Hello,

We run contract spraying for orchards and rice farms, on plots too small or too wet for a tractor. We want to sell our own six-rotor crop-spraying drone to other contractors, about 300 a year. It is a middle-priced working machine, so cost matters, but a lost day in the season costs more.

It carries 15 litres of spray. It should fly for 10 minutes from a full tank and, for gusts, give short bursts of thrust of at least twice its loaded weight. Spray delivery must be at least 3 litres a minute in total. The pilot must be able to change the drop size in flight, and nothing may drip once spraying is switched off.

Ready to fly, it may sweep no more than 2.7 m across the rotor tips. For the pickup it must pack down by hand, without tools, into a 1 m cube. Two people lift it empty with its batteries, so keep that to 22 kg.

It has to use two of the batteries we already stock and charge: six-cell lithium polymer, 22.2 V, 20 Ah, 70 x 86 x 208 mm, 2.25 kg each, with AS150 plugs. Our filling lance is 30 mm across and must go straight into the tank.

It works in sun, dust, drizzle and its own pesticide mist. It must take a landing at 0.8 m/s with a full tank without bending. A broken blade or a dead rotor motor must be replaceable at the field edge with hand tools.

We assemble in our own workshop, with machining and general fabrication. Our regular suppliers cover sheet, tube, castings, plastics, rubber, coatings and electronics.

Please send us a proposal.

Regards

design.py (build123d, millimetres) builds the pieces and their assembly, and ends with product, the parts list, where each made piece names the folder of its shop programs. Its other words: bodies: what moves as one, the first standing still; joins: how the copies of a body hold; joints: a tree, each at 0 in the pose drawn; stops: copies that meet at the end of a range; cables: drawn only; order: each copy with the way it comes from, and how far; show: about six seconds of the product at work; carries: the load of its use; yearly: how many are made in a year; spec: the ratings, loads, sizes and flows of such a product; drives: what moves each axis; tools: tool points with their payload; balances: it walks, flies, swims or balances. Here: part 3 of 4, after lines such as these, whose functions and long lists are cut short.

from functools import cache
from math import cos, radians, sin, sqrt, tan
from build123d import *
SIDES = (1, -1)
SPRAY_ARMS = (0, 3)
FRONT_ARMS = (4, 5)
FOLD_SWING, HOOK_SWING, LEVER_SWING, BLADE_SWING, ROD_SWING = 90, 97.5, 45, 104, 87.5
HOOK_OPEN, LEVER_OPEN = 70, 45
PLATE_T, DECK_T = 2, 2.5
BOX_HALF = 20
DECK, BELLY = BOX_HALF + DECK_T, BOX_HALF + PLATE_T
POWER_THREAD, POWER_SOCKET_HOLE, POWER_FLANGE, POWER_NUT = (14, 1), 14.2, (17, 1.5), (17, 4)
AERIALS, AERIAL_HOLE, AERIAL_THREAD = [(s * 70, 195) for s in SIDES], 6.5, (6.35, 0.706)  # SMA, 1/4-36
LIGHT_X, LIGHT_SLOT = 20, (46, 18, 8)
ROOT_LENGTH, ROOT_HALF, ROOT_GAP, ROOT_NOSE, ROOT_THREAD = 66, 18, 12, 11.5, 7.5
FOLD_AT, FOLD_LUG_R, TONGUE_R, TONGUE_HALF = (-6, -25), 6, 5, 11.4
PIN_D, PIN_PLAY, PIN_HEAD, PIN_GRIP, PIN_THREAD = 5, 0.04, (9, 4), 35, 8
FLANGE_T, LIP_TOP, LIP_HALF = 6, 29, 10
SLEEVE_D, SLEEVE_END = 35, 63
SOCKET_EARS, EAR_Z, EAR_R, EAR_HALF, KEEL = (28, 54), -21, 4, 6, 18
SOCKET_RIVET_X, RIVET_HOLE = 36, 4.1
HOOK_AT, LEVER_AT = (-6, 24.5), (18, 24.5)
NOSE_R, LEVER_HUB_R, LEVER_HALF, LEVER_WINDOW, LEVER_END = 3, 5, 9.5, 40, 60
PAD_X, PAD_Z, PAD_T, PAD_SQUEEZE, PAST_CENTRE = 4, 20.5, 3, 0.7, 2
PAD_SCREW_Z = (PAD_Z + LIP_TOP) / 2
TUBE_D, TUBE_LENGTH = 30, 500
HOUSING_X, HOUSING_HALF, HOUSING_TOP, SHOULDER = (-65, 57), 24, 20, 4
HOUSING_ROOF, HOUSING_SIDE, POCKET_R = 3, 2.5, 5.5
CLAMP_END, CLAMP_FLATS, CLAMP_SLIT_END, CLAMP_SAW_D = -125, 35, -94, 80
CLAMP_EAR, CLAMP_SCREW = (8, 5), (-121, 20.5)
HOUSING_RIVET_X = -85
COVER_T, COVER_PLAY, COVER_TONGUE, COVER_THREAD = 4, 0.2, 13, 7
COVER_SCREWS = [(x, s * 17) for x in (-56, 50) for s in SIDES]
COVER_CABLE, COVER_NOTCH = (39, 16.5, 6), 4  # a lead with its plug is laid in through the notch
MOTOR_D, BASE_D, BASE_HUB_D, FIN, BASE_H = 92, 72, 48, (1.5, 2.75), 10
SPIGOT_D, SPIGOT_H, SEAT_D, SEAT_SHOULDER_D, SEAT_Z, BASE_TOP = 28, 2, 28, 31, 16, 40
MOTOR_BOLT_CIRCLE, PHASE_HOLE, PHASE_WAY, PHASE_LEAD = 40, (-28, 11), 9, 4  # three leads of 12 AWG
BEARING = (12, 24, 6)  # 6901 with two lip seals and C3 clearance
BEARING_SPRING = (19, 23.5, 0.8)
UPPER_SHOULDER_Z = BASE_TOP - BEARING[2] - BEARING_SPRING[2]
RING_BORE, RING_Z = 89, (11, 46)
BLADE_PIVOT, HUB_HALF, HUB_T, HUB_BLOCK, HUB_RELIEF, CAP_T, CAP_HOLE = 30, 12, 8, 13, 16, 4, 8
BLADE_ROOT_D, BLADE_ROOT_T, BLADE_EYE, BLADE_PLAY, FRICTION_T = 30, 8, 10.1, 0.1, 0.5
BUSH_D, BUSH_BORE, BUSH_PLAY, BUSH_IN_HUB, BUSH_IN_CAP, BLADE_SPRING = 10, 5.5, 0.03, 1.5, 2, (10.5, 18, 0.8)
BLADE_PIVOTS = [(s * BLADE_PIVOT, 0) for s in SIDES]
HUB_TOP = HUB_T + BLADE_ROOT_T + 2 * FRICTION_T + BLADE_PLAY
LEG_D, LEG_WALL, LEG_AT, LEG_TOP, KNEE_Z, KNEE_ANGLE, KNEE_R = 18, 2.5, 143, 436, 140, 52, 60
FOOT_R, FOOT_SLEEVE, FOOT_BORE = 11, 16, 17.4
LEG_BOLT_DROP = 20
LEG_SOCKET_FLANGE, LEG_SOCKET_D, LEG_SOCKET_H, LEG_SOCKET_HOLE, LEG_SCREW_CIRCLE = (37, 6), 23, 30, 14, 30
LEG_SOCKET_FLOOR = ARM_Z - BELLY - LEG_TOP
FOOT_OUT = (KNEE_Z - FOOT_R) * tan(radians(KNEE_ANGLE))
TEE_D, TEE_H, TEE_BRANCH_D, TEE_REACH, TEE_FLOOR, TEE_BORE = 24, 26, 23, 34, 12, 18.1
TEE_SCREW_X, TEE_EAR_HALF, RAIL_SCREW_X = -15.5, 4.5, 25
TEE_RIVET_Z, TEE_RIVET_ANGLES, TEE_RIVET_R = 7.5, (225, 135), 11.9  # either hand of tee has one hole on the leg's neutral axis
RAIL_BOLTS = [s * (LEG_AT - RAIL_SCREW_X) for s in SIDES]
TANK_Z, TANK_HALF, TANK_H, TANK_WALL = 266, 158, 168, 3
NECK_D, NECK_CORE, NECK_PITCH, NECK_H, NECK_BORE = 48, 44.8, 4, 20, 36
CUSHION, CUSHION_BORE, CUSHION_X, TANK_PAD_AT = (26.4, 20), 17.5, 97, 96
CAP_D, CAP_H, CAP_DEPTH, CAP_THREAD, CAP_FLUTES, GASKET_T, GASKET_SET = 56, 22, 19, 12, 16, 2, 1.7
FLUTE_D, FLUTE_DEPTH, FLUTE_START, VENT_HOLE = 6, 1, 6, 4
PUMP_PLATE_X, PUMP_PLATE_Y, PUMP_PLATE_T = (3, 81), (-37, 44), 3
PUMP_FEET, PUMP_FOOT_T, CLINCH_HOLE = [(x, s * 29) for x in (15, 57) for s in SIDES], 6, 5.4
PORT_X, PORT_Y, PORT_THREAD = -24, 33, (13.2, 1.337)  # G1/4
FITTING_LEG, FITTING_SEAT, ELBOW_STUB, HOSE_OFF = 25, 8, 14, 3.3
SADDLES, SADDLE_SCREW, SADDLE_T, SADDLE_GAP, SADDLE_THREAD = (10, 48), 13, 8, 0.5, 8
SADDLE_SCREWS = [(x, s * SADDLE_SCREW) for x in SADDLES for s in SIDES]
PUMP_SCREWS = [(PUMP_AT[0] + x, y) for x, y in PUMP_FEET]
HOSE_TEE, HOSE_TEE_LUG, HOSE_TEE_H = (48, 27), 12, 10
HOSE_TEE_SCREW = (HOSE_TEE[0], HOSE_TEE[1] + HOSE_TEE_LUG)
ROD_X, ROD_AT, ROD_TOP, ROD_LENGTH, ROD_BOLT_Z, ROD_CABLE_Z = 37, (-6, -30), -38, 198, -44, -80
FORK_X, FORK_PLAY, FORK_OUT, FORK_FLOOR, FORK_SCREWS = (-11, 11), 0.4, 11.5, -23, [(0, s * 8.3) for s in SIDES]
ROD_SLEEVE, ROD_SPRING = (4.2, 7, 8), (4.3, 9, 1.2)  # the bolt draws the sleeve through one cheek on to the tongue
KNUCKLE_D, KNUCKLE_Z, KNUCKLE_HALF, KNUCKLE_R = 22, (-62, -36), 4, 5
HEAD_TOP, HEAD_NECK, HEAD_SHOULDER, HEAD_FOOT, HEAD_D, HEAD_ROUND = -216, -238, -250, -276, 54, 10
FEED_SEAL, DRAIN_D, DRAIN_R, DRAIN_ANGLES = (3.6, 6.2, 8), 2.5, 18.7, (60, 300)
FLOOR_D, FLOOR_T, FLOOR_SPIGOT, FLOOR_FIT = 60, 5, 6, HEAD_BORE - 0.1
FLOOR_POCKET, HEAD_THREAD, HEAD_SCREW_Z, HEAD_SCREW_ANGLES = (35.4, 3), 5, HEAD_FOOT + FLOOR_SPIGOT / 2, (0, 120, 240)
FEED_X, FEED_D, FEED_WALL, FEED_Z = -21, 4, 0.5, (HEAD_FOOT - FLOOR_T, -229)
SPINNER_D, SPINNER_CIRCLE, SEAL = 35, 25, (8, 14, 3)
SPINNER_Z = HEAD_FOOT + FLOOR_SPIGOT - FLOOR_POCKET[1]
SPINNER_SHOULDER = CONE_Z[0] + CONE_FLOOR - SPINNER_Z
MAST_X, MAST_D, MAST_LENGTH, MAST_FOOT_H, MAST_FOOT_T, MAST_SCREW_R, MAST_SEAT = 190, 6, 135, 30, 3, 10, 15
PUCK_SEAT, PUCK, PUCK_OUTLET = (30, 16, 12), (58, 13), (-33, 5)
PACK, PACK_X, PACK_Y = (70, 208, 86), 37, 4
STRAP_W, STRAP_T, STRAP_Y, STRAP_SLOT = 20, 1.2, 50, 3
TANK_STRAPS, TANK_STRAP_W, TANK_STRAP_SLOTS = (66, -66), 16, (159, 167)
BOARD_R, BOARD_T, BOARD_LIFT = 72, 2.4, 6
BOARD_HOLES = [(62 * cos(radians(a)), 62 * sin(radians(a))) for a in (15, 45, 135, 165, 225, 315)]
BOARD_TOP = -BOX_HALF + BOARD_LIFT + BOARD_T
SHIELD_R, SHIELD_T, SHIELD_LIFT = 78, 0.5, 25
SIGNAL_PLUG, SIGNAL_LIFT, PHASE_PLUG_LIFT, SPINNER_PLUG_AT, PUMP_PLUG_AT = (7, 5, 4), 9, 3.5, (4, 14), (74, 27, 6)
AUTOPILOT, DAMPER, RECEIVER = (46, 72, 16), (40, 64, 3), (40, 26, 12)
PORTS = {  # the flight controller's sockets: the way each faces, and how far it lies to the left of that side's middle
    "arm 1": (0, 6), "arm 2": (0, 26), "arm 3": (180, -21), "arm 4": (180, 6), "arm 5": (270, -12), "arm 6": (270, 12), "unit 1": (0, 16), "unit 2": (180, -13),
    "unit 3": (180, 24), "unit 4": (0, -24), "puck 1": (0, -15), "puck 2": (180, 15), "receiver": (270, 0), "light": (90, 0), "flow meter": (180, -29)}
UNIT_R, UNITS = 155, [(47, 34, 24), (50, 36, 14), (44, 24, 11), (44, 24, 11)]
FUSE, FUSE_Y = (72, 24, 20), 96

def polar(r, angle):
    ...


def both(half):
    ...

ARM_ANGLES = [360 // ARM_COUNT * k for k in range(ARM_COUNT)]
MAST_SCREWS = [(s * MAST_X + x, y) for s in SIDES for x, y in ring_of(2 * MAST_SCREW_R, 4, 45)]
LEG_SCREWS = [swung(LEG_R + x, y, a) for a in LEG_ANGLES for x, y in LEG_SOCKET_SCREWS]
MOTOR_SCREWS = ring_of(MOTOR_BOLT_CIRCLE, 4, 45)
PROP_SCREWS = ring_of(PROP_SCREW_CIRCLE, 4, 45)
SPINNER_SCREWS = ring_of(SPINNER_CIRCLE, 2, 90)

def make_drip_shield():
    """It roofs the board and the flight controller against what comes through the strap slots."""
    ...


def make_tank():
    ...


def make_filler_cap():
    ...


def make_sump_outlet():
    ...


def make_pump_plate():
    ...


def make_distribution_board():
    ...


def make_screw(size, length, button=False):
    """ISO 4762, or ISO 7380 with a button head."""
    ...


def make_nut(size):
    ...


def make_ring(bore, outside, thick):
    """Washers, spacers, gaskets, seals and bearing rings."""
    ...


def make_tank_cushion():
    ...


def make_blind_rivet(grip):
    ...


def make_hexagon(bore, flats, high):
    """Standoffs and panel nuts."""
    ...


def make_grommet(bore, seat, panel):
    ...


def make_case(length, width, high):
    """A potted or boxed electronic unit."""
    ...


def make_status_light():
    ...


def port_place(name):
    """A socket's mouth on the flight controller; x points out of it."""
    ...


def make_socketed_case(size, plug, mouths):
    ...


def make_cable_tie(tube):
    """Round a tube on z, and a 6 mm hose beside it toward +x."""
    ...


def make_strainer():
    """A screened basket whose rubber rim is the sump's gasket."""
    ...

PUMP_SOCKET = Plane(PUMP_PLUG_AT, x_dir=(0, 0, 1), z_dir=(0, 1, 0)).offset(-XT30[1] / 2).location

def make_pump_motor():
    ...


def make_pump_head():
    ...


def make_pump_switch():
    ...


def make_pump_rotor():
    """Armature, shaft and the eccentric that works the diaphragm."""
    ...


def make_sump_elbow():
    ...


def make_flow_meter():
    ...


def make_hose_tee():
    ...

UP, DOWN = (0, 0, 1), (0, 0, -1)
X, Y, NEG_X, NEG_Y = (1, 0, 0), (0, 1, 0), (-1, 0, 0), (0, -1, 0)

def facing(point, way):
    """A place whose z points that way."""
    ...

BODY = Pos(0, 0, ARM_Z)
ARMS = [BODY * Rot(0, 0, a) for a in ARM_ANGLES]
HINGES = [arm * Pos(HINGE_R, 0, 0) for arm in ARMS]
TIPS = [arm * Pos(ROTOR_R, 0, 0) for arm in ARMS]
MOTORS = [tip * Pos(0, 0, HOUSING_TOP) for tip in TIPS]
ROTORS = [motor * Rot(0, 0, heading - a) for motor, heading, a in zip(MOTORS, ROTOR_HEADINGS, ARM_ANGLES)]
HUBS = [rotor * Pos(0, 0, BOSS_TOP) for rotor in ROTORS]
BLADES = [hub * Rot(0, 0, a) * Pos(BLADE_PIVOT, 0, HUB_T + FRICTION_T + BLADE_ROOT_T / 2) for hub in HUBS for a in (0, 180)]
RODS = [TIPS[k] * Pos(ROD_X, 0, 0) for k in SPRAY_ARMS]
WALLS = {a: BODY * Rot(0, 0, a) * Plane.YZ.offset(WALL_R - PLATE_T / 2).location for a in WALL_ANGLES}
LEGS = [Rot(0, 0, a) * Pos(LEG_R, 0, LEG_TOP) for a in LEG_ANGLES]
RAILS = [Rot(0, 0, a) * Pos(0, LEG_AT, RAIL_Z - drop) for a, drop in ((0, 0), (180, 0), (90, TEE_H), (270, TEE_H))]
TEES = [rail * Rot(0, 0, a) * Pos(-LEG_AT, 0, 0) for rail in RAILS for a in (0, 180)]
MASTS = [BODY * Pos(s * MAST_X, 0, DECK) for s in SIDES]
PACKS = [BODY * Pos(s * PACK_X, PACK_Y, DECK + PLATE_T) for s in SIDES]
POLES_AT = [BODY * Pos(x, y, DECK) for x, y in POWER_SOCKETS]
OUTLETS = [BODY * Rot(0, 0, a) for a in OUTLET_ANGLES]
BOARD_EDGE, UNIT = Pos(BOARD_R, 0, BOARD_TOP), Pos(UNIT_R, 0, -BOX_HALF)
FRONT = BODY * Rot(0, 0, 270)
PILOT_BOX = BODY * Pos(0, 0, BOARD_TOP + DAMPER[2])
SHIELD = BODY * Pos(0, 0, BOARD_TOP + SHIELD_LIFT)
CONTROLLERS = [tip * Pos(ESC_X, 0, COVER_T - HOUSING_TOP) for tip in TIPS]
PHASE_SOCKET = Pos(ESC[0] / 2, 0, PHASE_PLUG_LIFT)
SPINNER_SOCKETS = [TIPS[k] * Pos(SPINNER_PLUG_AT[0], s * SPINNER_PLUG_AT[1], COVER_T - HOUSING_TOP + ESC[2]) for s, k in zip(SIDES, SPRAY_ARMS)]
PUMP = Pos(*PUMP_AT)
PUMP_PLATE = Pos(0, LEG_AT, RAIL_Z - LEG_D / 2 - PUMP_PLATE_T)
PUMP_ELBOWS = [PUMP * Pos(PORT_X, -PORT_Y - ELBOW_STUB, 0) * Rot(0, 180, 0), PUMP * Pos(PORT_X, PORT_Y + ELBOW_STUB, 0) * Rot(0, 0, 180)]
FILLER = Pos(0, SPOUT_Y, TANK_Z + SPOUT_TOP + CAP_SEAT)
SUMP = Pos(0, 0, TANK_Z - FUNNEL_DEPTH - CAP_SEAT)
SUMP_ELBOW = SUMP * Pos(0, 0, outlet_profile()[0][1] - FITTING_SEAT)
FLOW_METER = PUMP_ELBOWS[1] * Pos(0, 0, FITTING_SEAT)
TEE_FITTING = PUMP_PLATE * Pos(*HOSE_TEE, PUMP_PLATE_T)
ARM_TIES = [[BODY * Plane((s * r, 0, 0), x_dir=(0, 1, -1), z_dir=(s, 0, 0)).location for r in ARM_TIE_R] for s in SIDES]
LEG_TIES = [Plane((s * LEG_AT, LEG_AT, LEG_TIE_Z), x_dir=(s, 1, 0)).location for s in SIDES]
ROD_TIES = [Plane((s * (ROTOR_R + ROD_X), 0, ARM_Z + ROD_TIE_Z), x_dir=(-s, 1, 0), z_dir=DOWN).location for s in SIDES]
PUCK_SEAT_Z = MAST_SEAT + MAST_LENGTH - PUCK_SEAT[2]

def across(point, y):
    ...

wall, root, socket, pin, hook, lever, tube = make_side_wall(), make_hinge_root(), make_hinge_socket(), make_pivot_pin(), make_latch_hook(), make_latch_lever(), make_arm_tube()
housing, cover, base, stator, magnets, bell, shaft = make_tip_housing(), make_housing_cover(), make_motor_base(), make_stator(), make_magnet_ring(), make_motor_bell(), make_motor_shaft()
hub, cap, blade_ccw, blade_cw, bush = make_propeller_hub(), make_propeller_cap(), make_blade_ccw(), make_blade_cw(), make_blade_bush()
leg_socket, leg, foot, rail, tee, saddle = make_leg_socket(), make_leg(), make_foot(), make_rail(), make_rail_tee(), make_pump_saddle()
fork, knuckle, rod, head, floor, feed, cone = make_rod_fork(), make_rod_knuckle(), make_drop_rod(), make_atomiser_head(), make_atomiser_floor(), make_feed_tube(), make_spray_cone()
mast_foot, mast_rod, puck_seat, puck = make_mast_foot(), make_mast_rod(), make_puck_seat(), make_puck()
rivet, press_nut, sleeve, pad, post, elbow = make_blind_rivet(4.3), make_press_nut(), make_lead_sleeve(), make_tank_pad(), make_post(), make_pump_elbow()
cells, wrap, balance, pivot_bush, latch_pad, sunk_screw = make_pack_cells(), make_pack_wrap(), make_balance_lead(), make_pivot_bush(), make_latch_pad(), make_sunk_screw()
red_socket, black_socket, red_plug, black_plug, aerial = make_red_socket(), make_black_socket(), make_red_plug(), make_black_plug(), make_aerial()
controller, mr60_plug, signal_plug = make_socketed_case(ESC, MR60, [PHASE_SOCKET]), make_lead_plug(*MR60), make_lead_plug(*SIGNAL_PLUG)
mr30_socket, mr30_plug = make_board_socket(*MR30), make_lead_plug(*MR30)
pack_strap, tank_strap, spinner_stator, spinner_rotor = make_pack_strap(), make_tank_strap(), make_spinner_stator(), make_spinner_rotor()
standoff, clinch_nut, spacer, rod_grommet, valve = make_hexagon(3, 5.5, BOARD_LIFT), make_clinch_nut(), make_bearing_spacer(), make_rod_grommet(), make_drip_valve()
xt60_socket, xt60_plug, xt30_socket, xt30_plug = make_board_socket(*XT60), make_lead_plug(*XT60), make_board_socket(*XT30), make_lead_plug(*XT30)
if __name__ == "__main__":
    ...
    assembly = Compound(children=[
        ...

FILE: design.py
        *[at * Plane.YZ.offset(PAD_X).location * Pos(0, PAD_SCREW_Z) * latch_pad for at in HINGES],  # Latch pad
        *[at * facing((PAD_X + PAD_T, 0, PAD_SCREW_Z), X) * make_screw(2.5, 6, True) for at in HINGES],  # Pad screw
        *[at * hook for at in HINGES],  # Latch hook
        *[at * lever for at in HINGES],  # Latch lever
        *[at * facing(across(HOOK_AT, ROOT_HALF), Y) * make_screw(4, 45) for at in HINGES],  # Hook bolt
        *[at * facing(across(HOOK_AT, -ROOT_HALF), NEG_Y) * make_nut(4) for at in HINGES],  # Hook nut
        *[at * facing(across(LEVER_AT, LEVER_HALF), Y) * make_screw(4, 25) for at in HINGES],  # Lever bolt
        *[at * facing(across(LEVER_AT, -LEVER_HALF), NEG_Y) * make_nut(4) for at in HINGES],  # Lever nut
        *[at * facing((x, EAR_HALF, EAR_Z), Y) * make_screw(3, 12) for at in HINGES for x in SOCKET_EARS],  # Socket screw
        *[at * facing((SOCKET_RIVET_X, s * SLEEVE_D / 2, 0), (0, s, 0)) * rivet for at in HINGES for s in SIDES],  # Socket rivet
        *[at * Pos(FLANGE_T, 0, 0) * tube for at in HINGES],  # Arm tube
        *[at * housing for k, at in enumerate(TIPS) if k not in FRONT_ARMS],  # Tip housing
        *[TIPS[k] * housing for k in FRONT_ARMS],  # Front tip housing
        *[at * Pos(CLAMP_SCREW[0], s * CLAMP_SCREW[1], CLAMP_EAR[1]) * make_screw(3, 10) for at in TIPS for s in SIDES],  # Housing screw
        *[at * facing((HOUSING_RIVET_X, s * CLAMP_FLATS / 2, 0), (0, s, 0)) * rivet for at in TIPS for s in SIDES],  # Housing rivet
        *[at * Pos(0, 0, -HOUSING_TOP) * cover for at in TIPS],  # Housing cover
        *[at * facing((x, y, -HOUSING_TOP), DOWN) * make_screw(3, 10, True) for at in TIPS for x, y in COVER_SCREWS],  # Cover screw
        *[at * controller for at in CONTROLLERS],  # Speed controller
        *[at * PHASE_SOCKET * mr60_plug for at in CONTROLLERS],  # Phase plug
        *[at * base for at in MOTORS],  # Motor base
        *[at * facing((x, y, -HOUSING_ROOF), DOWN) * make_screw(4, 12) for at in MOTORS for x, y in MOTOR_SCREWS],  # Motor screw
        *[at * Pos(PHASE_HOLE[0], 0, BASE_H) * sleeve for at in MOTORS],  # Lead sleeve
        *[at * Pos(0, 0, SEAT_Z) * stator for at in MOTORS],  # Stator
        *[at * Pos(0, 0, z) * make_ring(16.4, *BEARING[1:]) for at in MOTORS for z in (0, BASE_TOP - BEARING[2])],  # Bearing outer ring
        *[at * Pos(0, 0, z) * make_ring(BEARING[0], 15.8, BEARING[2]) for at in ROTORS for z in (0, BASE_TOP - BEARING[2])],  # Bearing inner ring
        *[at * Pos(0, 0, BEARING[2]) * spacer for at in ROTORS],  # Bearing spacer
        *[at * Pos(0, 0, UPPER_SHOULDER_Z) * make_ring(*BEARING_SPRING) for at in MOTORS],  # Bearing wave washer
        *[at * Pos(0, 0, RING_Z[0]) * magnets for at in ROTORS],  # Magnet ring
        *[at * bell for at in ROTORS],  # Motor bell
        *[at * shaft for at in ROTORS],  # Motor shaft
        *[at * Pos(0, 0, -1.2) * make_ring(5.3, 15, 1.2) for at in ROTORS],  # Thrust washer
        *[at * facing((0, 0, -1.2), DOWN) * make_screw(5, 10, True) for at in ROTORS],  # Shaft screw
        *[at * hub for at in HUBS],  # Propeller hub
        *[at * Pos(0, 0, HUB_TOP) * cap for at in HUBS],  # Propeller cap
        *[at * Pos(x, y, HUB_TOP + CAP_T) * make_screw(3, 30) for at in HUBS for x, y in PROP_SCREWS],  # Hub screw
        *[at * blade_ccw for i, at in enumerate(BLADES) if i // 2 % 2 == 0],  # Blade CCW
        *[at * blade_cw for i, at in enumerate(BLADES) if i // 2 % 2 == 1],  # Blade CW
        *[at * Pos(x, y, HUB_T - BUSH_IN_HUB) * bush for at in HUBS for x, y in BLADE_PIVOTS],  # Blade bush
        *[at * facing((0, 0, s * BLADE_ROOT_T / 2), (0, 0, s)) * make_ring(10.2, 18, FRICTION_T) for at in BLADES for s in (-1, 1)],  # Friction washer
        *[at * Pos(0, 0, BLADE_ROOT_T / 2 + FRICTION_T) * make_ring(*BLADE_SPRING) for at in BLADES],  # Blade wave washer
        *[at * Pos(x, y, HUB_TOP + CAP_T) * make_screw(5, 22) for at in HUBS for x, y in BLADE_PIVOTS],  # Blade bolt
        *[at * Pos(0, 0, LEG_SOCKET_FLOOR) * leg_socket for at in LEGS],  # Leg socket
        *[BODY * Pos(x, y, -BOX_HALF) * make_screw(3, 8) for x, y in LEG_SCREWS],  # Leg socket screw
        *[at * leg for at in LEGS],  # Leg
        *[at * facing((0, LEG_SOCKET_D / 2, -LEG_BOLT_DROP), Y) * make_screw(3, 30) for at in LEGS],  # Leg bolt
        *[at * facing((0, -LEG_SOCKET_D / 2, -LEG_BOLT_DROP), NEG_Y) * make_nut(3) for at in LEGS],  # Leg nut
        *[at * Pos(FOOT_OUT, 0, FOOT_R - LEG_TOP) * Rot(0, -KNEE_ANGLE, 0) * foot for at in LEGS],  # Foot
        *[at * rail for at in RAILS],  # Rail
        *[at * tee for at in TEES],  # Rail tee
        *[at * facing((TEE_SCREW_X, TEE_EAR_HALF, 0), Y) * make_screw(3, 14) for at in TEES],  # Tee screw
        *[at * facing((TEE_SCREW_X, -TEE_EAR_HALF, 0), NEG_Y) * make_nut(3) for at in TEES],  # Tee nut
        *[at * Rot(0, 0, a) * facing((TEE_RIVET_R, 0, TEE_RIVET_Z), X) * make_blind_rivet(6) for at, a in zip(TEES, TEE_RIVET_ANGLES * 4)],  # Tee rivet
        *[at * facing((x, TEE_BRANCH_D / 2, 0), Y) * make_screw(3, 30, True) for at in RAILS for x in RAIL_BOLTS],  # Rail bolt
        *[at * facing((x, -TEE_BRANCH_D / 2, 0), NEG_Y) * make_nut(3) for at in RAILS for x in RAIL_BOLTS],  # Rail nut
        *[at * facing((s * CUSHION_X - CUSHION[1] / 2, 0, 0), X) * make_tank_cushion() for at in RAILS[:2] for s in SIDES],  # Tank cushion
        *[BODY * Pos(s * TANK_PAD_AT, t * TANK_PAD_AT, -BELLY) * pad for s in SIDES for t in SIDES],  # Tank pad
        Pos(0, 0, TANK_Z) * make_tank(),  # Tank-1
        *[RAILS[0] * Pos(x, 0, 0) * tank_strap for x in TANK_STRAPS],  # Tank strap
        FILLER * make_filler_cap(),  # Filler cap-1
        FILLER * Pos(0, 0, CAP_DEPTH - GASKET_T) * make_ring(NECK_BORE, NECK_D, GASKET_T),  # Filler gasket-1
        FILLER * Pos(0, 0, CAP_DEPTH) * make_grommet(2, VENT_HOLE, CAP_H - CAP_DEPTH),  # Vent valve-1
        SUMP * make_sump_outlet(),  # Sump outlet-1
        SUMP * Pos(0, 0, -CAP_DEPTH) * make_strainer(),  # Strainer-1
        SUMP_ELBOW * make_sump_elbow(),  # Sump elbow-1
        *[SUMP_ELBOW * facing(Vector(way) * FITTING_LEG, way) * make_ring(12.2, 20, 4) for way in (UP, Y)],  # Sump elbow collar
        PUMP_PLATE * make_pump_plate(),  # Pump plate-1
        *[RAILS[0] * Pos(x, 0, 0) * saddle for x in SADDLES],  # Pump saddle
        *[PUMP_PLATE * facing((x, y, 0), DOWN) * make_screw(3, 10) for x, y in SADDLE_SCREWS],  # Saddle screw
        PUMP * make_pump_motor(),  # Pump motor-1
        PUMP * make_pump_head(),  # Pump head-1
        PUMP * make_pump_switch(),  # Pump end cap-1
        PUMP * make_pump_rotor(),  # Pump rotor-1
        PUMP * PUMP_SOCKET * xt30_plug,  # Pump plug-1
        *[PUMP_PLATE * Pos(x, y, PUMP_PLATE_T) * clinch_nut for x, y in PUMP_SCREWS],  # Pump nut
        *[PUMP_PLATE * facing((x, y, -PUMP_FOOT_T), DOWN) * make_screw(4, 12, True) for x, y in PUMP_SCREWS],  # Pump screw
        *[at * elbow for at in PUMP_ELBOWS],  # Pump elbow
        *[at * Pos(0, 0, FITTING_LEG) * make_ring(12.2, 20, 4) for at in PUMP_ELBOWS],  # Pump elbow collar
        FLOW_METER * make_flow_meter(),  # Flow meter-1
        TEE_FITTING * make_hose_tee(),  # Hose tee-1
        TEE_FITTING * Pos(0, HOSE_TEE_LUG, 6) * make_screw(3, 14),  # Hose tee screw-1
        PUMP_PLATE * facing((*HOSE_TEE_SCREW, 0), DOWN) * make_nut(3),  # Hose tee nut-1
        *[TIPS[k] * Pos(COVER_CABLE[0], s * COVER_CABLE[1], -HOUSING_TOP) * make_grommet(4, COVER_CABLE[2], COVER_T) for s, k in zip(SIDES, SPRAY_ARMS)],  # Cover grommet
        *[at * mr30_socket for at in SPINNER_SOCKETS],  # Atomiser socket
        *[at * mr30_plug for at in SPINNER_SOCKETS],  # Atomiser plug
        *[at * fork for at in RODS],  # Rod fork
        *[at * Pos(x, y, COVER_T - HOUSING_TOP) * make_screw(3, 10) for at in RODS for x, y in FORK_SCREWS],  # Fork screw
        *[at * knuckle for at in RODS],  # Rod knuckle
        *[at * facing(across(ROD_AT, KNUCKLE_HALF), Y) * make_ring(*ROD_SLEEVE) for at in RODS],  # Rod pivot sleeve
        *[at * facing(across(ROD_AT, KNUCKLE_HALF + ROD_SLEEVE[2]), Y) * make_screw(4, 35) for at in RODS],  # Rod pivot bolt
        *[at * facing(across(ROD_AT, -FORK_OUT), NEG_Y) * make_ring(*ROD_SPRING) for at in RODS],  # Disc spring
        *[at * facing(across(ROD_AT, -FORK_OUT - ROD_SPRING[2]), NEG_Y) * make_nut(4) for at in RODS],  # Rod pivot nut
        *[at * facing((-KNUCKLE_D / 2, 0, ROD_BOLT_Z), NEG_X) * make_screw(4, 30) for at in RODS],  # Rod cross bolt
        *[at * facing((KNUCKLE_D / 2, 0, ROD_BOLT_Z), X) * make_nut(4) for at in RODS],  # Rod cross nut
        *[at * Pos(0, 0, ROD_TOP) * Rot(0, 0, ARM_ANGLES[k]) * rod for k, at in zip(SPRAY_ARMS, RODS)],  # Drop rod
        *[at * head for at in RODS],  # Atomiser head
        *[at * floor for at in RODS],  # Atomiser floor
        *[at * Pos(FEED_X, 0, FEED_Z[0]) * feed for at in RODS],  # Feed tube
        *[at * Pos(0, 0, HEAD_FOOT - FLOOR_T) * make_ring(SEAL[0], SEAL[1] + 0.3, SEAL[2]) for at in RODS],  # Lip seal
        *[at * Pos(0, 0, SPINNER_Z) * spinner_stator for at in RODS],  # Atomiser stator
        *[at * Pos(0, 0, SPINNER_Z) * spinner_rotor for at in RODS],  # Atomiser rotor
        *[at * facing((x, y, HEAD_FOOT - FLOOR_T), DOWN) * make_ring(3.2, 7, 0.5) for at in RODS for x, y in SPINNER_SCREWS],  # Sealing washer
        *[at * facing((x, y, HEAD_FOOT - FLOOR_T - 0.5), DOWN) * make_screw(3, 14) for at in RODS for x, y in SPINNER_SCREWS],  # Atomiser screw
        *[at * Rot(0, 0, a) * facing((HEAD_D / 2, 0, HEAD_SCREW_Z), X) * make_screw(2.5, 6, True) for at in RODS for a in HEAD_SCREW_ANGLES],  # Head screw
        *[at * Pos(FEED_X, 0, HEAD_SHOULDER - 2.5) * make_ring(*FEED_SEAL) for at in RODS],  # Feed seal
        *[at * Pos(FEED_X, 0, FEED_Z[1]) * valve for at in RODS],  # Anti-drip valve
        *[at * Pos(0, 0, ROD_CABLE_Z) * Rot(0, 0, ARM_ANGLES[k]) * rod_grommet for k, at in zip(SPRAY_ARMS, RODS)],  # Rod grommet
        RODS[0] * cone,  # Purple spray cone-1
        RODS[1] * cone,  # Red spray cone-1
        *[at * make_cable_tie(TUBE_D) for side in ARM_TIES for at in side],  # Arm tie
        *[at * make_cable_tie(LEG_D) for at in LEG_TIES + ROD_TIES],  # Small tie
        *[at * Rot(0, 0, 45) * mast_foot for at in MASTS],  # Mast foot
        *[BODY * Pos(x, y, DECK + MAST_FOOT_T) * make_screw(2.5, 8) for x, y in MAST_SCREWS],  # Mast screw
        *[BODY * Pos(x, y, BOX_HALF - 2) * make_nut(2.5) for x, y in MAST_SCREWS],  # Mast nut
        *[at * Pos(0, 0, MAST_SEAT) * mast_rod for at in MASTS],  # Mast rod
        *[at * Pos(0, 0, PUCK_SEAT_Z) * puck_seat for at in MASTS],  # Puck seat
        *[at * Pos(0, 0, PUCK_SEAT_Z + PUCK_SEAT[1]) * puck for at in MASTS],  # Antenna puck
        *[at * cells for at in PACKS],  # Battery
        *[at * wrap for at in PACKS],  # Battery wrap
        *[at * balance for at in PACKS],  # Balance lead
        *[at * Pos(0, s * STRAP_Y - PACK_Y, 0) * pack_strap for at in PACKS for s in SIDES],  # Battery strap
        *[at * red_socket for at in POLES_AT[::2]],  # Red socket
        *[at * black_socket for at in POLES_AT[1::2]],  # Black socket
        *[at * Pos(0, 0, -DECK_T - POWER_NUT[1]) * Rot(0, 0, 30) * make_hexagon(POWER_THREAD[0], *POWER_NUT) for at in POLES_AT],  # Socket nut
        *[at * Pos(0, 0, POWER_FLANGE[1]) * red_plug for at in POLES_AT[::2]],  # Red plug
        *[at * Pos(0, 0, POWER_FLANGE[1]) * black_plug for at in POLES_AT[1::2]],  # Black plug
        BODY * Pos(0, 0, BOARD_TOP - BOARD_T) * make_distribution_board(),  # Distribution board-1
        *[BODY * Pos(x, y, -BOX_HALF) * standoff for x, y in BOARD_HOLES],  # Board spacer
        *[BODY * facing((x, y, -BELLY), DOWN) * make_screw(3, 16, True) for x, y in BOARD_HOLES],  # Board screw
        *[BODY * Pos(x, y, BOARD_TOP) * make_hexagon(3, 5.5, SHIELD_LIFT) for x, y in BOARD_HOLES],  # Shield post
        SHIELD * make_drip_shield(),  # Drip shield-1
        *[SHIELD * Pos(x, y, SHIELD_T) * make_screw(3, 6, True) for x, y in BOARD_HOLES],  # Shield screw
        *[at * BOARD_EDGE * xt60_socket for at in ARMS],  # Motor socket
        *[at * BOARD_EDGE * xt60_plug for at in ARMS],  # Motor plug
        *[at * BOARD_EDGE * xt30_socket for at in OUTLETS],  # Outlet socket
        *[at * BOARD_EDGE * xt30_plug for at in OUTLETS],  # Outlet plug
        BODY * Pos(0, 0, BOARD_TOP) * make_case(*DAMPER),  # Damping pad-1
        PILOT_BOX * make_socketed_case(AUTOPILOT, SIGNAL_PLUG, map(port_place, PORTS)),  # Flight controller-1
        *[PILOT_BOX * port_place(name) * signal_plug for name in PORTS],  # Signal plug
        OUTLETS[0] * UNIT * make_case(*UNITS[0]),  # Pump regulator-1
        OUTLETS[1] * UNIT * make_case(*UNITS[1]),  # Power module-1
        *[at * UNIT * make_case(*UNITS[2]) for at in OUTLETS[2:]],  # Atomiser controller
        BODY * Pos(0, FUSE_Y, -BOX_HALF) * make_case(*FUSE),  # Main fuse-1
        FRONT * UNIT * make_case(*RECEIVER),  # Receiver-1
        WALLS[90] * Pos(-LIGHT_X, 0, PLATE_T) * make_status_light(),  # Status light-1
    ])

# ---------------------------------------------------------------- product
def copies(name, count, group=0):
    """The names of a piece's copies in one of several like groups."""
    return [f"{name}-{group * count + i + 1}" for i in range(count)]


def spot(place, point=(0, 0, 0)):
    return [round(v, 3) for v in (place * Pos(*point)).position]


def aim(place, way):
    return [round(v, 6) for v in ((place * Pos(*way)).position - place.position).normalized()]


def made(name, material, finish, folder=None, **more):
    return {name: {"folder": folder or name.lower().replace(" ", "_"), "material": material, "finish": finish, **more}}


def bought(name, what, finish, material, grams, **more):
    return {name: {"bought": what, "finish": finish, "material": material, "grams": grams, **more}}


def thread(male, d, pitch, start, end):
    return {"male": male, "d": d, "pitch": pitch, "from": list(start), "to": list(end)}


def put(names, way=None, travel=40, place=Location(), **more):
    return {"put": [names] if isinstance(names, str) else names, **({"from": aim(place, way), "travel": travel} if way else {}), **more}


def group(name, steps, way, travel, place=Location(), **more):
    return [{"group": name, "steps": steps}, put("@" + name, way, travel, place, **more)]


ALU, HARD_ALU, STAINLESS, ACETAL = "aluminium 6061-T6", "aluminium 7075-T6", "stainless steel 303", "acetal (POM)"
LAMINATE = "phenolic laminate"
NYLON = "PA6-GF30"
CARBON, BLACK, GREY, RED = "#1c1d1f plastic", "#141416 anodised", "#7b7e84 anodised", "#c0221a anodised"
BLACK_PLASTIC, WHITE, BLUE = "#151517 plastic", "#f1f0ea plastic", "#1c46c8 plastic"
MOTOR = "frameless outrunner motor 8120, 120 rpm/V, 44.4 V, 35 A rated and 62 A peak, 36 slots, 42 magnets"
SPINNER = "brushless outrunner motor 3508, 300 rpm/V, 44.4 V 60 W, with its bearings"
PUMP_UNIT = "diaphragm pump with DC motor 12 V 45 W, 3.5 L/min, G1/4 ports"
PACK_UNIT = "lithium polymer battery pack 6S 22.2 V 20 Ah 25C with balance lead"
UNION, STUD_ELBOW = "push-in union elbow 12 mm", "push-in swivel elbow G1/4 to 12 mm"
STANDARD = {
    "ISO7380 M2.5x6": ["Head screw", "Pad screw"], "ISO7380 M3x6": ["Shield screw"], "ISO4762 M2.5x8": ["Mast screw"], "ISO4762 M3x6": ["Hatch screw"], "ISO4762 M3x8": ["Deck screw", "Floor screw", "Leg socket screw"],
    "ISO4762 M3x10": ["Housing screw", "Saddle screw", "Fork screw"], "ISO4762 M3x12": ["Socket screw"], "ISO4762 M3x14": ["Tee screw", "Hose tee screw", "Atomiser screw"],
    "ISO4762 M3x30": ["Hub screw", "Leg bolt"], "ISO4762 M4x12": ["Motor screw"], "ISO4762 M4x25": ["Lever bolt"],
    "ISO4762 M4x30": ["Rod cross bolt"], "ISO4762 M4x35": ["Rod pivot bolt"], "ISO4762 M4x45": ["Hook bolt"],
    "ISO7380 M3x10": ["Cover screw"], "ISO7380 M3x16": ["Board screw"], "ISO7380 M3x30": ["Rail bolt"], "ISO7380 M4x12": ["Pump screw"], "ISO7380 M5x10": ["Shaft screw"],
    "ISO4032 M2.5": ["Mast nut"], "ISO10511 M3": ["Leg nut", "Tee nut", "Rail nut", "Hose tee nut"],
    "ISO10511 M4": ["Pivot nut", "Hook nut", "Lever nut", "Rod pivot nut", "Rod cross nut"], "CLINCH M4": ["Pump nut"],
    "ISO7089 M4": ["Pivot washer"]}
BLACKENED = ("Hub screw", "Cover screw", "Housing screw", "Lever bolt", "Hook bolt", "Rod pivot bolt", "Rod cross bolt", "Rod pivot nut", "Rod cross nut", "Rail bolt", "Rail nut")

pieces = {name: {"bought": size, "finish": "black stainless steel" if name in BLACKENED else "stainless steel"} for size, names in STANDARD.items() for name in names}
for entry in [
    *(made(name, LAMINATE, CARBON) for name in ("Bottom plate", "Top plate", "Hatch", "Side wall", "Rear wall")),
    *(made(name, ALU, GREY) for name in ("Hinge root", "Hinge socket", "Latch hook", "Latch lever", "Tip housing")),
    made("Front tip housing", ALU, RED, "tip_housing"),
    *(made(name, ALU, BLACK) for name in ("Motor base", "Motor bell", "Propeller hub", "Propeller cap", "Leg socket", "Leg", "Rail", "Pump saddle", "Pump plate", "Rod fork",
                                          "Rod knuckle", "Drop rod", "Atomiser head", "Atomiser floor", "Mast foot", "Puck seat")),
    made("Housing cover", HARD_ALU, BLACK), made("Mast rod", HARD_ALU, BLACK), made("Bearing spacer", ALU, "aluminium"),
    made("Motor shaft", STAINLESS, "stainless steel"), made("Feed tube", "stainless steel 316", "stainless steel"),
    made("Blade bush", STAINLESS, "stainless steel"), made("Latch pad", "TPU", "dark grey rubber"), made("Drip shield", "PP", BLACK_PLASTIC),
    *(made(name, NYLON, BLACK_PLASTIC) for name in ("Blade CCW", "Blade CW", "Rail tee")),
    made("Foot", "rubber EPDM", "black rubber"),
    made("Tank", "HDPE", "#e9dc1e plastic"), made("Filler cap", ACETAL, WHITE), made("Sump outlet", ACETAL, WHITE),
    made("Purple spray cone", ALU, "#6a2468 anodised", "spray_cone"), made("Red spray cone", ALU, "#8e1f27 anodised", "spray_cone"),
    made("Distribution board", "FR4", "black plastic"),
    {"Bearing outer ring": {"bought": "BEARING 6901"}, "Bearing inner ring": {"bought": "BEARING 6901"}},  # sealed bearings, ordered as 6901 2RS C3
    {"Tank pad": {"bought": "FOOT 20x4.5"}},
    {"Blade bolt": {"bought": "ISO4762 M5x22", "finish": "black zinc steel"}},  # class 12.9, tightened to 5 N m on the bush
    {"Sealing washer": {"bought": "NYLON M3"}},
    bought("Press nut", "broaching nut KF2-M3 with knurled shank, for laminates", "stainless steel", STAINLESS, 0.3, threads=[thread(False, 3, 0.5, (0, 0, -1.5), (0, 0, 1.5))]),
    bought("Stator", MOTOR, "copper", "copper", 270), bought("Magnet ring", MOTOR, BLACK, "steel", 175),
    bought("Speed controller", "potted brushless speed controller 12S 80 A with current telemetry and MR60 socket, on thermal tape", BLACK_PLASTIC, "aluminium", 85),
    bought("Arm tube", "roll-wrapped carbon-fibre tube 30 x 27 x 500, ground to 30 +0/-0.1", CARBON, "carbon fibre", 104),
    bought("Pivot bush", "flanged polymer plain bearing 5 x 6 x 6, flange 10 x 0.5", "dark grey plastic", "PA6-GF30", 0.1),
    bought("Bearing wave washer", "wave spring washer 19 x 23.5 x 0.4, 3 waves, free height 1.3, 60 N at 0.8", "stainless steel", "stainless spring steel 301", 0.5),
    bought("Blade wave washer", "split wave spring washer 10.5 x 18 x 0.3, 3 waves, free height 1.1, 72 N at 0.8", "stainless steel", "stainless spring steel 301", 0.4),  # 0.3 N m at the blade
    bought("Rim screw", "countersunk socket screw DIN 7991, M3 by 8", "stainless steel", "stainless steel 304", 0.5, threads=[thread(True, 3, 0.5, (0, 0, -1.5), (0, 0, -8))]),
    bought("Pivot pin", "shoulder screw 5 x 35, M4, class 12.9, zinc flake coated", "zinc steel", "alloy steel 42CrMo4", 8, threads=[thread(True, 4, 0.7, (0, 0, -PIN_GRIP), (0, 0, -PIN_GRIP - PIN_THREAD))]),
    bought("Thrust washer", "wide washer ISO 7093 M5", "stainless steel", "stainless steel 304", 1.5),
    bought("Disc spring", "disc spring washer DIN 6796, 4.3 x 9 x 1, free height 1.3", "stainless steel", "stainless spring steel 301", 0.3),
    bought("Rod pivot sleeve", "round spacer 4.2 x 7 x 8", "stainless steel", STAINLESS, 1.5),
    bought("Friction washer", "nylon shim washer 10.2 x 18 x 0.5", BLACK_PLASTIC, "PA6", 0.2),
    *(bought(name, "blind rivet ISO 15977 4 x 8", "aluminium", "aluminium", 0.4, set=True) for name in ("Socket rivet", "Housing rivet")),
    bought("Tee rivet", "blind rivet ISO 15977 4 x 10", BLACK, "aluminium", 0.5, set=True),
    bought("Post", "hexagon standoff M3 x 40, tapped at both ends", "aluminium", "aluminium", 2.5, threads=[thread(False, 3, 0.5, (0, 0, s * BOX_HALF), (0, 0, s * 10)) for s in SIDES]),
    bought("Grommet", "rubber grommet 6 x 9 x 2", "black rubber", "rubber EPDM", 0.4),
    bought("Deck grommet", "rubber grommet 6 x 9 x 2.5", "black rubber", "rubber EPDM", 0.4),
    bought("Cover grommet", "rubber grommet 4 x 6 x 4", "black rubber", "rubber EPDM", 0.2),
    bought("Lead sleeve", "flanged silicone cable grommet 9 x 11 x 14", "black rubber", "silicone", 0.6),
    bought("Tank cushion", "rubber sleeve 17.5 x 26 x 20", "black rubber", "rubber EPDM", 7),
    bought("Tank strap", "hook-and-loop strap 16 mm", "black fabric", "fabric", 5, flexible=True),
    bought("Battery strap", "hook-and-loop strap 20 x 400", "black fabric", "fabric", 7, flexible=True),
    bought("Arm tie", "cable tie 4 x 200", BLACK_PLASTIC, "PA6", 0.6, flexible=True), bought("Small tie", "cable tie 4 x 150", BLACK_PLASTIC, "PA6", 0.4, flexible=True),
    bought("Filler gasket", "flat gasket FKM 36 x 48 x 2", "black rubber", "rubber FKM", 3),
    bought("Vent valve", "duckbill and umbrella vent grommet FKM for a 4 mm hole, lets air in, and out above 0.03 bar", "black rubber", "rubber FKM", 0.2),
    bought("Rod grommet", "rubber grommet 3.5 x 8 x 1", "black rubber", "rubber EPDM", 0.2),
    bought("Anti-drip valve", "push-in spring check valve 6 to 4 mm, FKM seat, opens at 0.3 bar", BLACK_PLASTIC, "PBT-GF30", 6),
    bought("Feed seal", "rubber sleeve FKM 3.6 x 6.2 x 8", "black rubber", "rubber FKM", 0.3),
    bought("Strainer", "basket strainer 50 mm, 50-mesh stainless screen, with FKM gasket rim", "black rubber", "rubber FKM", 8),
    bought("Sump elbow", UNION, BLACK_PLASTIC, "PBT-GF30", 24), bought("Sump elbow collar", UNION, BLUE, ACETAL, 1),
    bought("Pump elbow", STUD_ELBOW, BLACK_PLASTIC, "PBT-GF30", 24, threads=[thread(True, *PORT_THREAD, (0, ELBOW_STUB, 0), (0, ELBOW_STUB + 9, 0))]),
    bought("Pump elbow collar", STUD_ELBOW, BLUE, ACETAL, 1),
    bought("Pump motor", PUMP_UNIT, BLACK_PLASTIC, "steel", 210),
    bought("Pump head", PUMP_UNIT, WHITE, "PP", 80, threads=[thread(False, *PORT_THREAD, (PORT_X, s * PORT_Y, 0), (PORT_X, s * (PORT_Y - 11), 0)) for s in SIDES]),
    bought("Pump end cap", PUMP_UNIT, BLACK_PLASTIC, "PP", 15), bought("Pump rotor", PUMP_UNIT, "steel", "steel", 110),
    bought("Flow meter", "turbine flow meter 5 V, 0.3 to 6 L/min, 12 mm stem and 8 mm push-in outlet", BLACK_PLASTIC, ACETAL, 25),
    bought("Hose tee", "push-in tee 6-8-6 with mounting lug", BLACK_PLASTIC, "PBT-GF30", 12),
    bought("Lip seal", "shaft lip seal FKM 8 x 14 x 3", "black rubber", "rubber FKM", 1),
    bought("Atomiser stator", SPINNER, "copper", "aluminium", 45, threads=[thread(False, 3, 0.5, (x, y, 0), (x, y, 6)) for x, y in SPINNER_SCREWS]),
    bought("Atomiser rotor", SPINNER, "stainless steel", "stainless steel 304", 38, threads=[thread(True, 5, 0.8, (0, 0, SPINNER_SHOULDER), (0, 0, SPINNER_SHOULDER - 9))]),
    bought("Antenna puck", "satellite receiver with compass 5 V", WHITE, "ASA", 40),
    bought("Battery", PACK_UNIT, BLACK_PLASTIC, "lithium polymer", 2200), bought("Battery wrap", PACK_UNIT, "#8f949a plastic", "PVC", 45), bought("Balance lead", PACK_UNIT, WHITE, "silicone", 5),
    *(bought(f"{colour} socket", f"single-pole panel socket AS150 {colour.lower()}, shrouded {gender}, 150 A steady", finish, "PA6", 9, threads=[thread(True, *POWER_THREAD, (0, 0, -1), (0, 0, -10))])
      for colour, gender, finish in (("Red", "male", "#d8281e plastic"), ("Black", "female", BLACK_PLASTIC))),
    bought("Socket nut", "nylon panel nut M14 x 1", BLACK_PLASTIC, "PA6", 0.5, threads=[thread(False, *POWER_THREAD, (0, 0, 0), (0, 0, POWER_NUT[1]))]),
    bought("Red plug", "anti-spark plug AS150 red, shrouded female, 150 A steady", "#d8281e plastic", "PA6", 10),
    bought("Black plug", "plug AS150 black, shrouded male, 150 A steady", BLACK_PLASTIC, "PA6", 10),
    bought("Shield post", "hexagon standoff M3 x 25, tapped through", "aluminium", "aluminium", 1.3, threads=[thread(False, 3, 0.5, (0, 0, 0), (0, 0, SHIELD_LIFT))]),
    bought("Aerial", "whip aerial 2.4 GHz with SMA bulkhead and coaxial lead", BLACK_PLASTIC, "ABS", 6, threads=[thread(True, *AERIAL_THREAD, (0, 0, 0), (0, 0, 7))]),
    bought("Aerial nut", "SMA panel nut 1/4-36", "brass", "brass C360", 0.4, threads=[thread(False, *AERIAL_THREAD, (0, 0, 0), (0, 0, 2))]),
    bought("Signal plug", "keyed latching signal plug, 1.25 mm pitch", WHITE, "PA6", 0.2), bought("Pump plug", "sealed keyed two-pole plug, 10 A", BLACK_PLASTIC, "PA6", 2),
    bought("Board spacer", "hexagon standoff M3 x 6, tapped through", "aluminium", "aluminium", 0.3, threads=[thread(False, 3, 0.5, (0, 0, 0), (0, 0, BOARD_LIFT))]),
    bought("Main fuse", "bolt-down fuse MEGA 70 V 300 A in an insulating cover", BLACK_PLASTIC, "PA6", 40),
    *(bought(name, what, "#e8b416 plastic", "PA6", grams) for name, what, grams in (("Motor socket", "board socket XT60PW-F, 60 A", 4), ("Motor plug", "plug XT60, 60 A", 4),
                                                                                   ("Phase plug", "three-pole plug MR60, 60 A", 4), ("Atomiser socket", "three-pole cable socket MR30", 1.5), ("Atomiser plug", "three-pole plug MR30", 1.5),
                                                                                   ("Outlet socket", "board socket XT30PW-F, 30 A", 1.5), ("Outlet plug", "plug XT30, 30 A", 1.5))),
    bought("Damping pad", "self-adhesive foam mounting pad 40 x 64 x 3", "black foam", "foam", 2),
    bought("Flight controller", "spraying flight controller 5 V 3 W with gyros and barometer", BLACK, "aluminium", 87),
    bought("Pump regulator", "pump regulator 15-60 V to 12 V 6 A", BLACK_PLASTIC, "ABS", 72),
    bought("Power module", "power module 15-60 V to 5 V 3 A with voltage monitor", BLACK_PLASTIC, "ABS", 41),
    bought("Atomiser controller", "brushless speed controller 12S 10 A", BLACK_PLASTIC, "ABS", 20),
    bought("Receiver", "radio receiver 2.4 GHz 5 V with telemetry", BLACK_PLASTIC, "ABS", 17),
    bought("Status light", "status LED module 5 V 0.5 W", BLACK_PLASTIC, "PC", 13),
]:
    pieces.update(entry)

bodies = {"frame": ["Bottom plate-1"], "pump shaft": ["Pump rotor-1"], "filler cap": ["Filler cap-1", "Filler gasket-1", "Vent valve-1"],
          "sump cap": ["Sump outlet-1", "Strainer-1", "Sump elbow-1", *copies("Sump elbow collar", 2)]}
joints = [
    {"name": "pump", "type": "hinge", "on": "frame", "moves": "pump shaft", "at": spot(PUMP), "axis": X},
    *({"name": name, "type": "screw", "on": "frame", "moves": f"{name} cap", "at": spot(at), "axis": way, "pitch": NECK_PITCH, "range": [0, 1800], "comes_out": True}
      for name, at, way in (("filler", FILLER, UP), ("sump", SUMP, DOWN)))]  # the suction hose is pulled out before the sump is unscrewed
drives = [{"joint": "pump", "by": ["Pump motor-1", "Pump rotor-1"], "rated": 0.1, "peak": 0.25, "speed": 18000}]
# Every screw in a tapped hole or plain nut has medium thread locker, and the atomisers' floors have soft sealant; only the rotors' shaft screws and blade bolts are listed, as glue
joins = [
    *([name, "Top plate-1", "press"] for name in copies("Press nut", 6)),
    *([name, "Pump plate-1", "press"] for name in copies("Pump nut", 4)),  # clinched
    *([f"Foot-{n}", f"Leg-{n}", "press"] for n in range(1, 5)),
    *([f"Tank cushion-{n}", f"Rail-{(n + 1) // 2}", "press"] for n in range(1, 5)),
    *([name, "Bottom plate-1", "glue"] for name in copies("Tank pad", 4) + copies("Atomiser controller", 2) + ["Pump regulator-1", "Power module-1", "Receiver-1", "Main fuse-1"]),  # adhesive foam tape
    *([name, "Distribution board-1", "solder"] for name in copies("Motor socket", 6) + copies("Outlet socket", 4)),
    *([plug, plug.replace("plug", "socket"), "press"] for plug in copies("Motor plug", 6) + copies("Outlet plug", 4) + copies("Red plug", 2) + copies("Black plug", 2)),  # sprung contacts, parted by hand
    *([plug, "Flight controller-1", "press"] for plug in copies("Signal plug", len(PORTS))), ["Pump plug-1", "Pump motor-1", "press"],  # sprung contacts with a latch
    *([f"{a}-{n}", f"{b}-{n}", "glue"] for n in (1, 2) for a, b in (("Mast rod", "Mast foot"), ("Puck seat", "Mast rod"), ("Antenna puck", "Puck seat"))),
    *([f"Battery strap-{n}", held, "tie"] for n in range(1, 5) for held in (f"Battery wrap-{(n + 1) // 2}", "Hatch-1")),  # hook and loop
    *([name, held, "tie"] for name in copies("Tank strap", 2) for held in ("Rail-1", "Bottom plate-1")),  # hook and loop
    *([f"Small tie-{n}", f"Leg-{n}", "tie"] for n in (1, 2)),
    ["Damping pad-1", "Distribution board-1", "glue"], ["Flight controller-1", "Damping pad-1", "glue"], ["Status light-1", "Rear wall-1", "glue"],
    ["Sump elbow-1", "Sump outlet-1", "press"], ["Pump elbow-2", "Flow meter-1", "press"],  # toothed collets and O-rings
    ["Filler gasket-1", "Filler cap-1", "snap"], ["Strainer-1", "Sump outlet-1", "press"]]
stops, arm_steps, propeller_steps = [], [], []

for k, (hinge, tip) in enumerate(zip(HINGES, TIPS)):
    n, sprays = k + 1, k in SPRAY_ARMS
    j = SPRAY_ARMS.index(k) if sprays else 0
    one, two, four = (lambda name, count=count, k=k: copies(name, count, k) for count in (1, 2, 4))
    own, spray = (lambda name, i=i: f"{name}-{i + 1}" for i in (k, j))
    shell = f"Front tip housing-{FRONT_ARMS.index(k) + 1}" if k in FRONT_ARMS else own("Tip housing")
    blades, shims, side = copies("Blade CW" if k % 2 else "Blade CCW", 2, k // 2), four("Friction washer"), aim(hinge, Y)
    bodies[f"arm {n}"] = [shell, *map(own, ("Hinge socket", "Arm tube", "Housing cover", "Speed controller", "Motor base", "Lead sleeve", "Stator")), *four("Cover screw"), *four("Motor screw"),
                          *map(own, ("Latch pad", "Pad screw", "Phase plug", "Bearing wave washer")),
                          *(c for name in ("Socket screw", "Socket rivet", "Housing screw", "Housing rivet", "Bearing outer ring", "Pivot bush") for c in two(name))]
    bodies[f"hook {n}"] = one("Latch hook")
    bodies[f"lever {n}"] = [*map(own, ("Latch lever", "Lever bolt", "Lever nut"))]
    bodies[f"rotor {n}"] = [*map(own, ("Magnet ring", "Motor bell", "Motor shaft", "Bearing spacer", "Thrust washer", "Shaft screw", "Propeller hub", "Propeller cap")),
                            *two("Bearing inner ring"), *two("Blade bolt"), *two("Blade bush"), *two("Blade wave washer"), *four("Hub screw"), *shims]
    joints += [
        {"name": f"hook {n}", "type": "hinge", "on": "frame", "moves": f"hook {n}", "at": spot(hinge, across(HOOK_AT, 0)), "axis": aim(hinge, NEG_Y),
         "range": [0, HOOK_SWING], "after": {f"lever {n}": LEVER_OPEN}, "holds_by": "hand"},
        {"name": f"lever {n}", "type": "hinge", "on": f"hook {n}", "moves": f"lever {n}", "at": spot(hinge, across(LEVER_AT, 0)), "axis": aim(hinge, NEG_Y),
         "range": [0, LEVER_SWING], "holds_by": [own("Latch pad"), own("Latch lever")]},
        {"name": f"fold {n}", "type": "hinge", "on": "frame", "moves": f"arm {n}", "at": spot(hinge, across(FOLD_AT, 0)), "axis": side, "range": [0, FOLD_SWING],
         "after": {f"lever {n}": LEVER_OPEN, f"hook {n}": HOOK_OPEN}, "lifted": True, "holds_by": [own("Latch lever"), own("Latch pad")]},
        {"name": f"rotor {n}", "type": "hinge", "on": f"arm {n}", "moves": f"rotor {n}", "at": spot(MOTORS[k], (0, 0, BASE_TOP / 2)), "axis": DOWN if k % 2 else UP}]
    stops += [{"joint": f"fold {n}", "at": at, "between": [own("Hinge socket"), own("Hinge root")]} for at in (0, FOLD_SWING)]
    stops += [{"joint": f"lever {n}", "at": at, "between": [own("Latch lever"), own("Hinge socket")]} for at in (0, LEVER_SWING)]
    stops.append({"joint": f"hook {n}", "at": 0, "between": [own("Latch hook"), own("Hinge socket")]})
    drives.append({"joint": f"rotor {n}", "by": [own("Stator"), own("Magnet ring")], "rated": 2.7, "peak": 4.8, "speed": 28200})  # hover at 34 kg takes 2 N m at 3000 rpm
    joins += [[own("Hinge socket"), own("Arm tube"), "clamp"], [shell, own("Arm tube"), "clamp"], [own("Speed controller"), own("Housing cover"), "glue"],  # thermal tape
              [own("Lead sleeve"), own("Motor base"), "glue"], [own("Shaft screw"), own("Motor shaft"), "glue"],  # silicone sealant; thread locker
              [own("Stator"), own("Motor base"), "glue"], [own("Magnet ring"), own("Motor bell"), "glue"], [own("Motor shaft"), own("Motor bell"), "press"],
              [two("Bearing outer ring")[0], own("Motor base"), "glue"], *([bolt, own("Propeller hub"), "glue"] for bolt in two("Blade bolt")),  # retaining compound; thread locker
              *([ring, own("Motor shaft"), "press"] for ring in two("Bearing inner ring")), *([name, own("Hinge socket"), "press"] for name in two("Pivot bush")),
              [own("Phase plug"), own("Speed controller"), "press"]]
    for i, name in enumerate(blades):
        body = f"blade {n}{'ab'[i]}"
        bodies[body] = [name]
        joints.append({"name": body, "type": "hinge", "on": f"rotor {n}", "moves": body, "at": spot(BLADES[2 * k + i]), "axis": UP, "range": both(BLADE_SWING), "holds_by": [shims[2 * i + 1], name]})

    cover_steps = [put(own("Housing cover")), put(own("Speed controller"), UP), put(own("Phase plug"), X, 10, tip)]
    rod_steps = []
    if sprays:
        at, disc, ties = RODS[j], ("Purple spray cone-1", "Red spray cone-1")[j], copies("Arm tie", 3, j)
        bodies[f"arm {n}"] += [*map(spray, ("Cover grommet", "Atomiser socket", "Atomiser plug", "Rod fork", "Rod pivot sleeve", "Disc spring", "Rod pivot bolt", "Rod pivot nut")), *copies("Fork screw", 2, j), *ties]
        bodies[f"rod {n}"] = [*map(spray, ("Rod knuckle", "Rod cross bolt", "Rod cross nut", "Drop rod", "Atomiser head", "Atomiser floor", "Feed tube", "Lip seal", "Atomiser stator")),
                              spray("Rod grommet"), spray("Feed seal"), spray("Anti-drip valve"), *copies("Head screw", 3, j), *copies("Sealing washer", 2, j), *copies("Atomiser screw", 2, j), f"Small tie-{j + 3}"]
        bodies[f"disc {n}"] = [spray("Atomiser rotor"), disc]
        joints += [{"name": f"rod {n}", "type": "hinge", "on": f"arm {n}", "moves": f"rod {n}", "at": spot(at, across(ROD_AT, 0)), "axis": side, "range": [0, ROD_SWING],
                    "holds_by": [spray("Rod pivot sleeve"), spray("Rod knuckle")]},
                   {"name": f"disc {n}", "type": "hinge", "on": f"rod {n}", "moves": f"disc {n}", "at": spot(at, (0, 0, SPINNER_Z)), "axis": DOWN}]  # this way round, drag tightens the cone's thread
        stops.append({"joint": f"rod {n}", "at": 0, "between": [spray("Rod knuckle"), spray("Rod fork")]})
        drives.append({"joint": f"disc {n}", "by": [spray("Atomiser stator"), spray("Atomiser rotor")], "rated": 0.04, "peak": 0.08, "speed": 72000})
        joins += [[spray("Atomiser head"), spray("Drop rod"), "glue"], [spray("Feed tube"), spray("Atomiser floor"), "glue"],
                  [spray("Anti-drip valve"), spray("Feed tube"), "press"],  # a toothed collet and an O-ring
                  [spray("Atomiser socket"), own("Speed controller"), "glue"], [spray("Atomiser plug"), spray("Atomiser socket"), "press"],  # adhesive foam tape
                  [spray("Feed seal"), spray("Atomiser head"), "press"],
                  [spray("Lip seal"), spray("Atomiser floor"), "press"], [f"Small tie-{j + 3}", spray("Drop rod"), "tie"], *([tie, own("Arm tube"), "tie"] for tie in ties)]
        cover_steps += [put(spray("Cover grommet"), UP), put(spray("Rod fork"), DOWN), put(copies("Fork screw", 2, j), UP),
                        put(spray("Atomiser socket"), UP), put(spray("Atomiser plug"), X, 10, tip)]
        rod_steps = [
            *group(f"drop rod {n}", [
                put(spray("Drop rod")), put(spray("Rod grommet"), Y, 10), put(spray("Rod knuckle"), UP),
                put(spray("Rod cross bolt"), NEG_X, 40, at), put(spray("Rod cross nut"), X, 20, at), put(spray("Atomiser head"), DOWN), put(spray("Feed seal"), UP, 20),
                *group(f"atomiser drive {n}", [put(spray("Atomiser floor")), put(spray("Lip seal"), DOWN), put([spray("Atomiser stator"), spray("Atomiser rotor")], UP, 50),
                                               put(copies("Sealing washer", 2, j), DOWN), put(copies("Atomiser screw", 2, j), DOWN), put(spray("Feed tube"), DOWN, 60)], DOWN, 60),
                *(put(name, (*polar(1, a), 0), 15, at) for name, a in zip(copies("Head screw", 3, j), HEAD_SCREW_ANGLES)),
                put(spray("Anti-drip valve"), UP, 20), put(disc, DOWN)], DOWN, 40),
            put(spray("Rod pivot sleeve"), Y, 15, at), put(spray("Rod pivot bolt"), Y, 45, at), put(spray("Disc spring"), NEG_Y, 15, at), put(spray("Rod pivot nut"), NEG_Y, 20, at)]

    outer, inner = two("Bearing outer ring"), two("Bearing inner ring")
    rivets = [put([two("Socket rivet")[i], two("Housing rivet")[i]], way, 20, hinge) for i, way in enumerate((Y, NEG_Y))]
    arm_steps += [
        *group(f"arm {n}", [
            put(shell),
            *group(f"motor {n}", [
                put(own("Motor base")), put([outer[0], inner[0]], DOWN), put(own("Bearing spacer"), UP), put(own("Bearing wave washer"), UP),
                put([outer[1], inner[1]], UP), put(own("Lead sleeve"), UP), put(own("Stator"), UP),
                *group(f"bell {n}", [put(own("Motor bell")), put(own("Motor shaft"), UP, 70), put(own("Magnet ring"), DOWN, 60)], UP, 60),
                put(own("Thrust washer"), DOWN), put(own("Shaft screw"), DOWN)], UP, 30),
            put(four("Motor screw"), DOWN, 60), put(own("Arm tube"), NEG_X, 70, tip), put(two("Housing screw"), UP),
            put(own("Hinge socket"), NEG_X, 70, tip), put(two("Socket screw"), Y, 30, tip), *rivets,
            *(put(name, way, 15, hinge) for name, way in zip(two("Pivot bush"), (Y, NEG_Y))), put(own("Latch pad"), UP, 15), put(own("Pad screw"), X, 15, hinge),
            *group(f"cover {n}", cover_steps, DOWN, 30), put(four("Cover screw"), DOWN), *rod_steps], X, 40, hinge),
        put(own("Pivot pin"), Y, 50, hinge), put(own("Pivot washer"), NEG_Y, 15, hinge), put(own("Pivot nut"), NEG_Y, 15, hinge),
        *group(f"latch {n}", [put(own("Latch hook")), put(own("Latch lever"), DOWN), put(own("Lever bolt"), Y, 30, hinge), put(own("Lever nut"), NEG_Y, 15, hinge)], UP, 30),
        put(own("Hook bolt"), Y, 50, hinge), put(own("Hook nut"), NEG_Y, 15, hinge)]
    propeller_steps += [
        *group(f"propeller {n}", [
            put(own("Propeller hub")), put(two("Blade bush"), UP), put(shims[::2], UP), put(blades, UP),
            put(shims[1::2], UP), put(two("Blade wave washer"), UP), put(own("Propeller cap"), UP), put(two("Blade bolt"), UP)], UP, 30),
        put(four("Hub screw"), UP)]

rail_steps = []
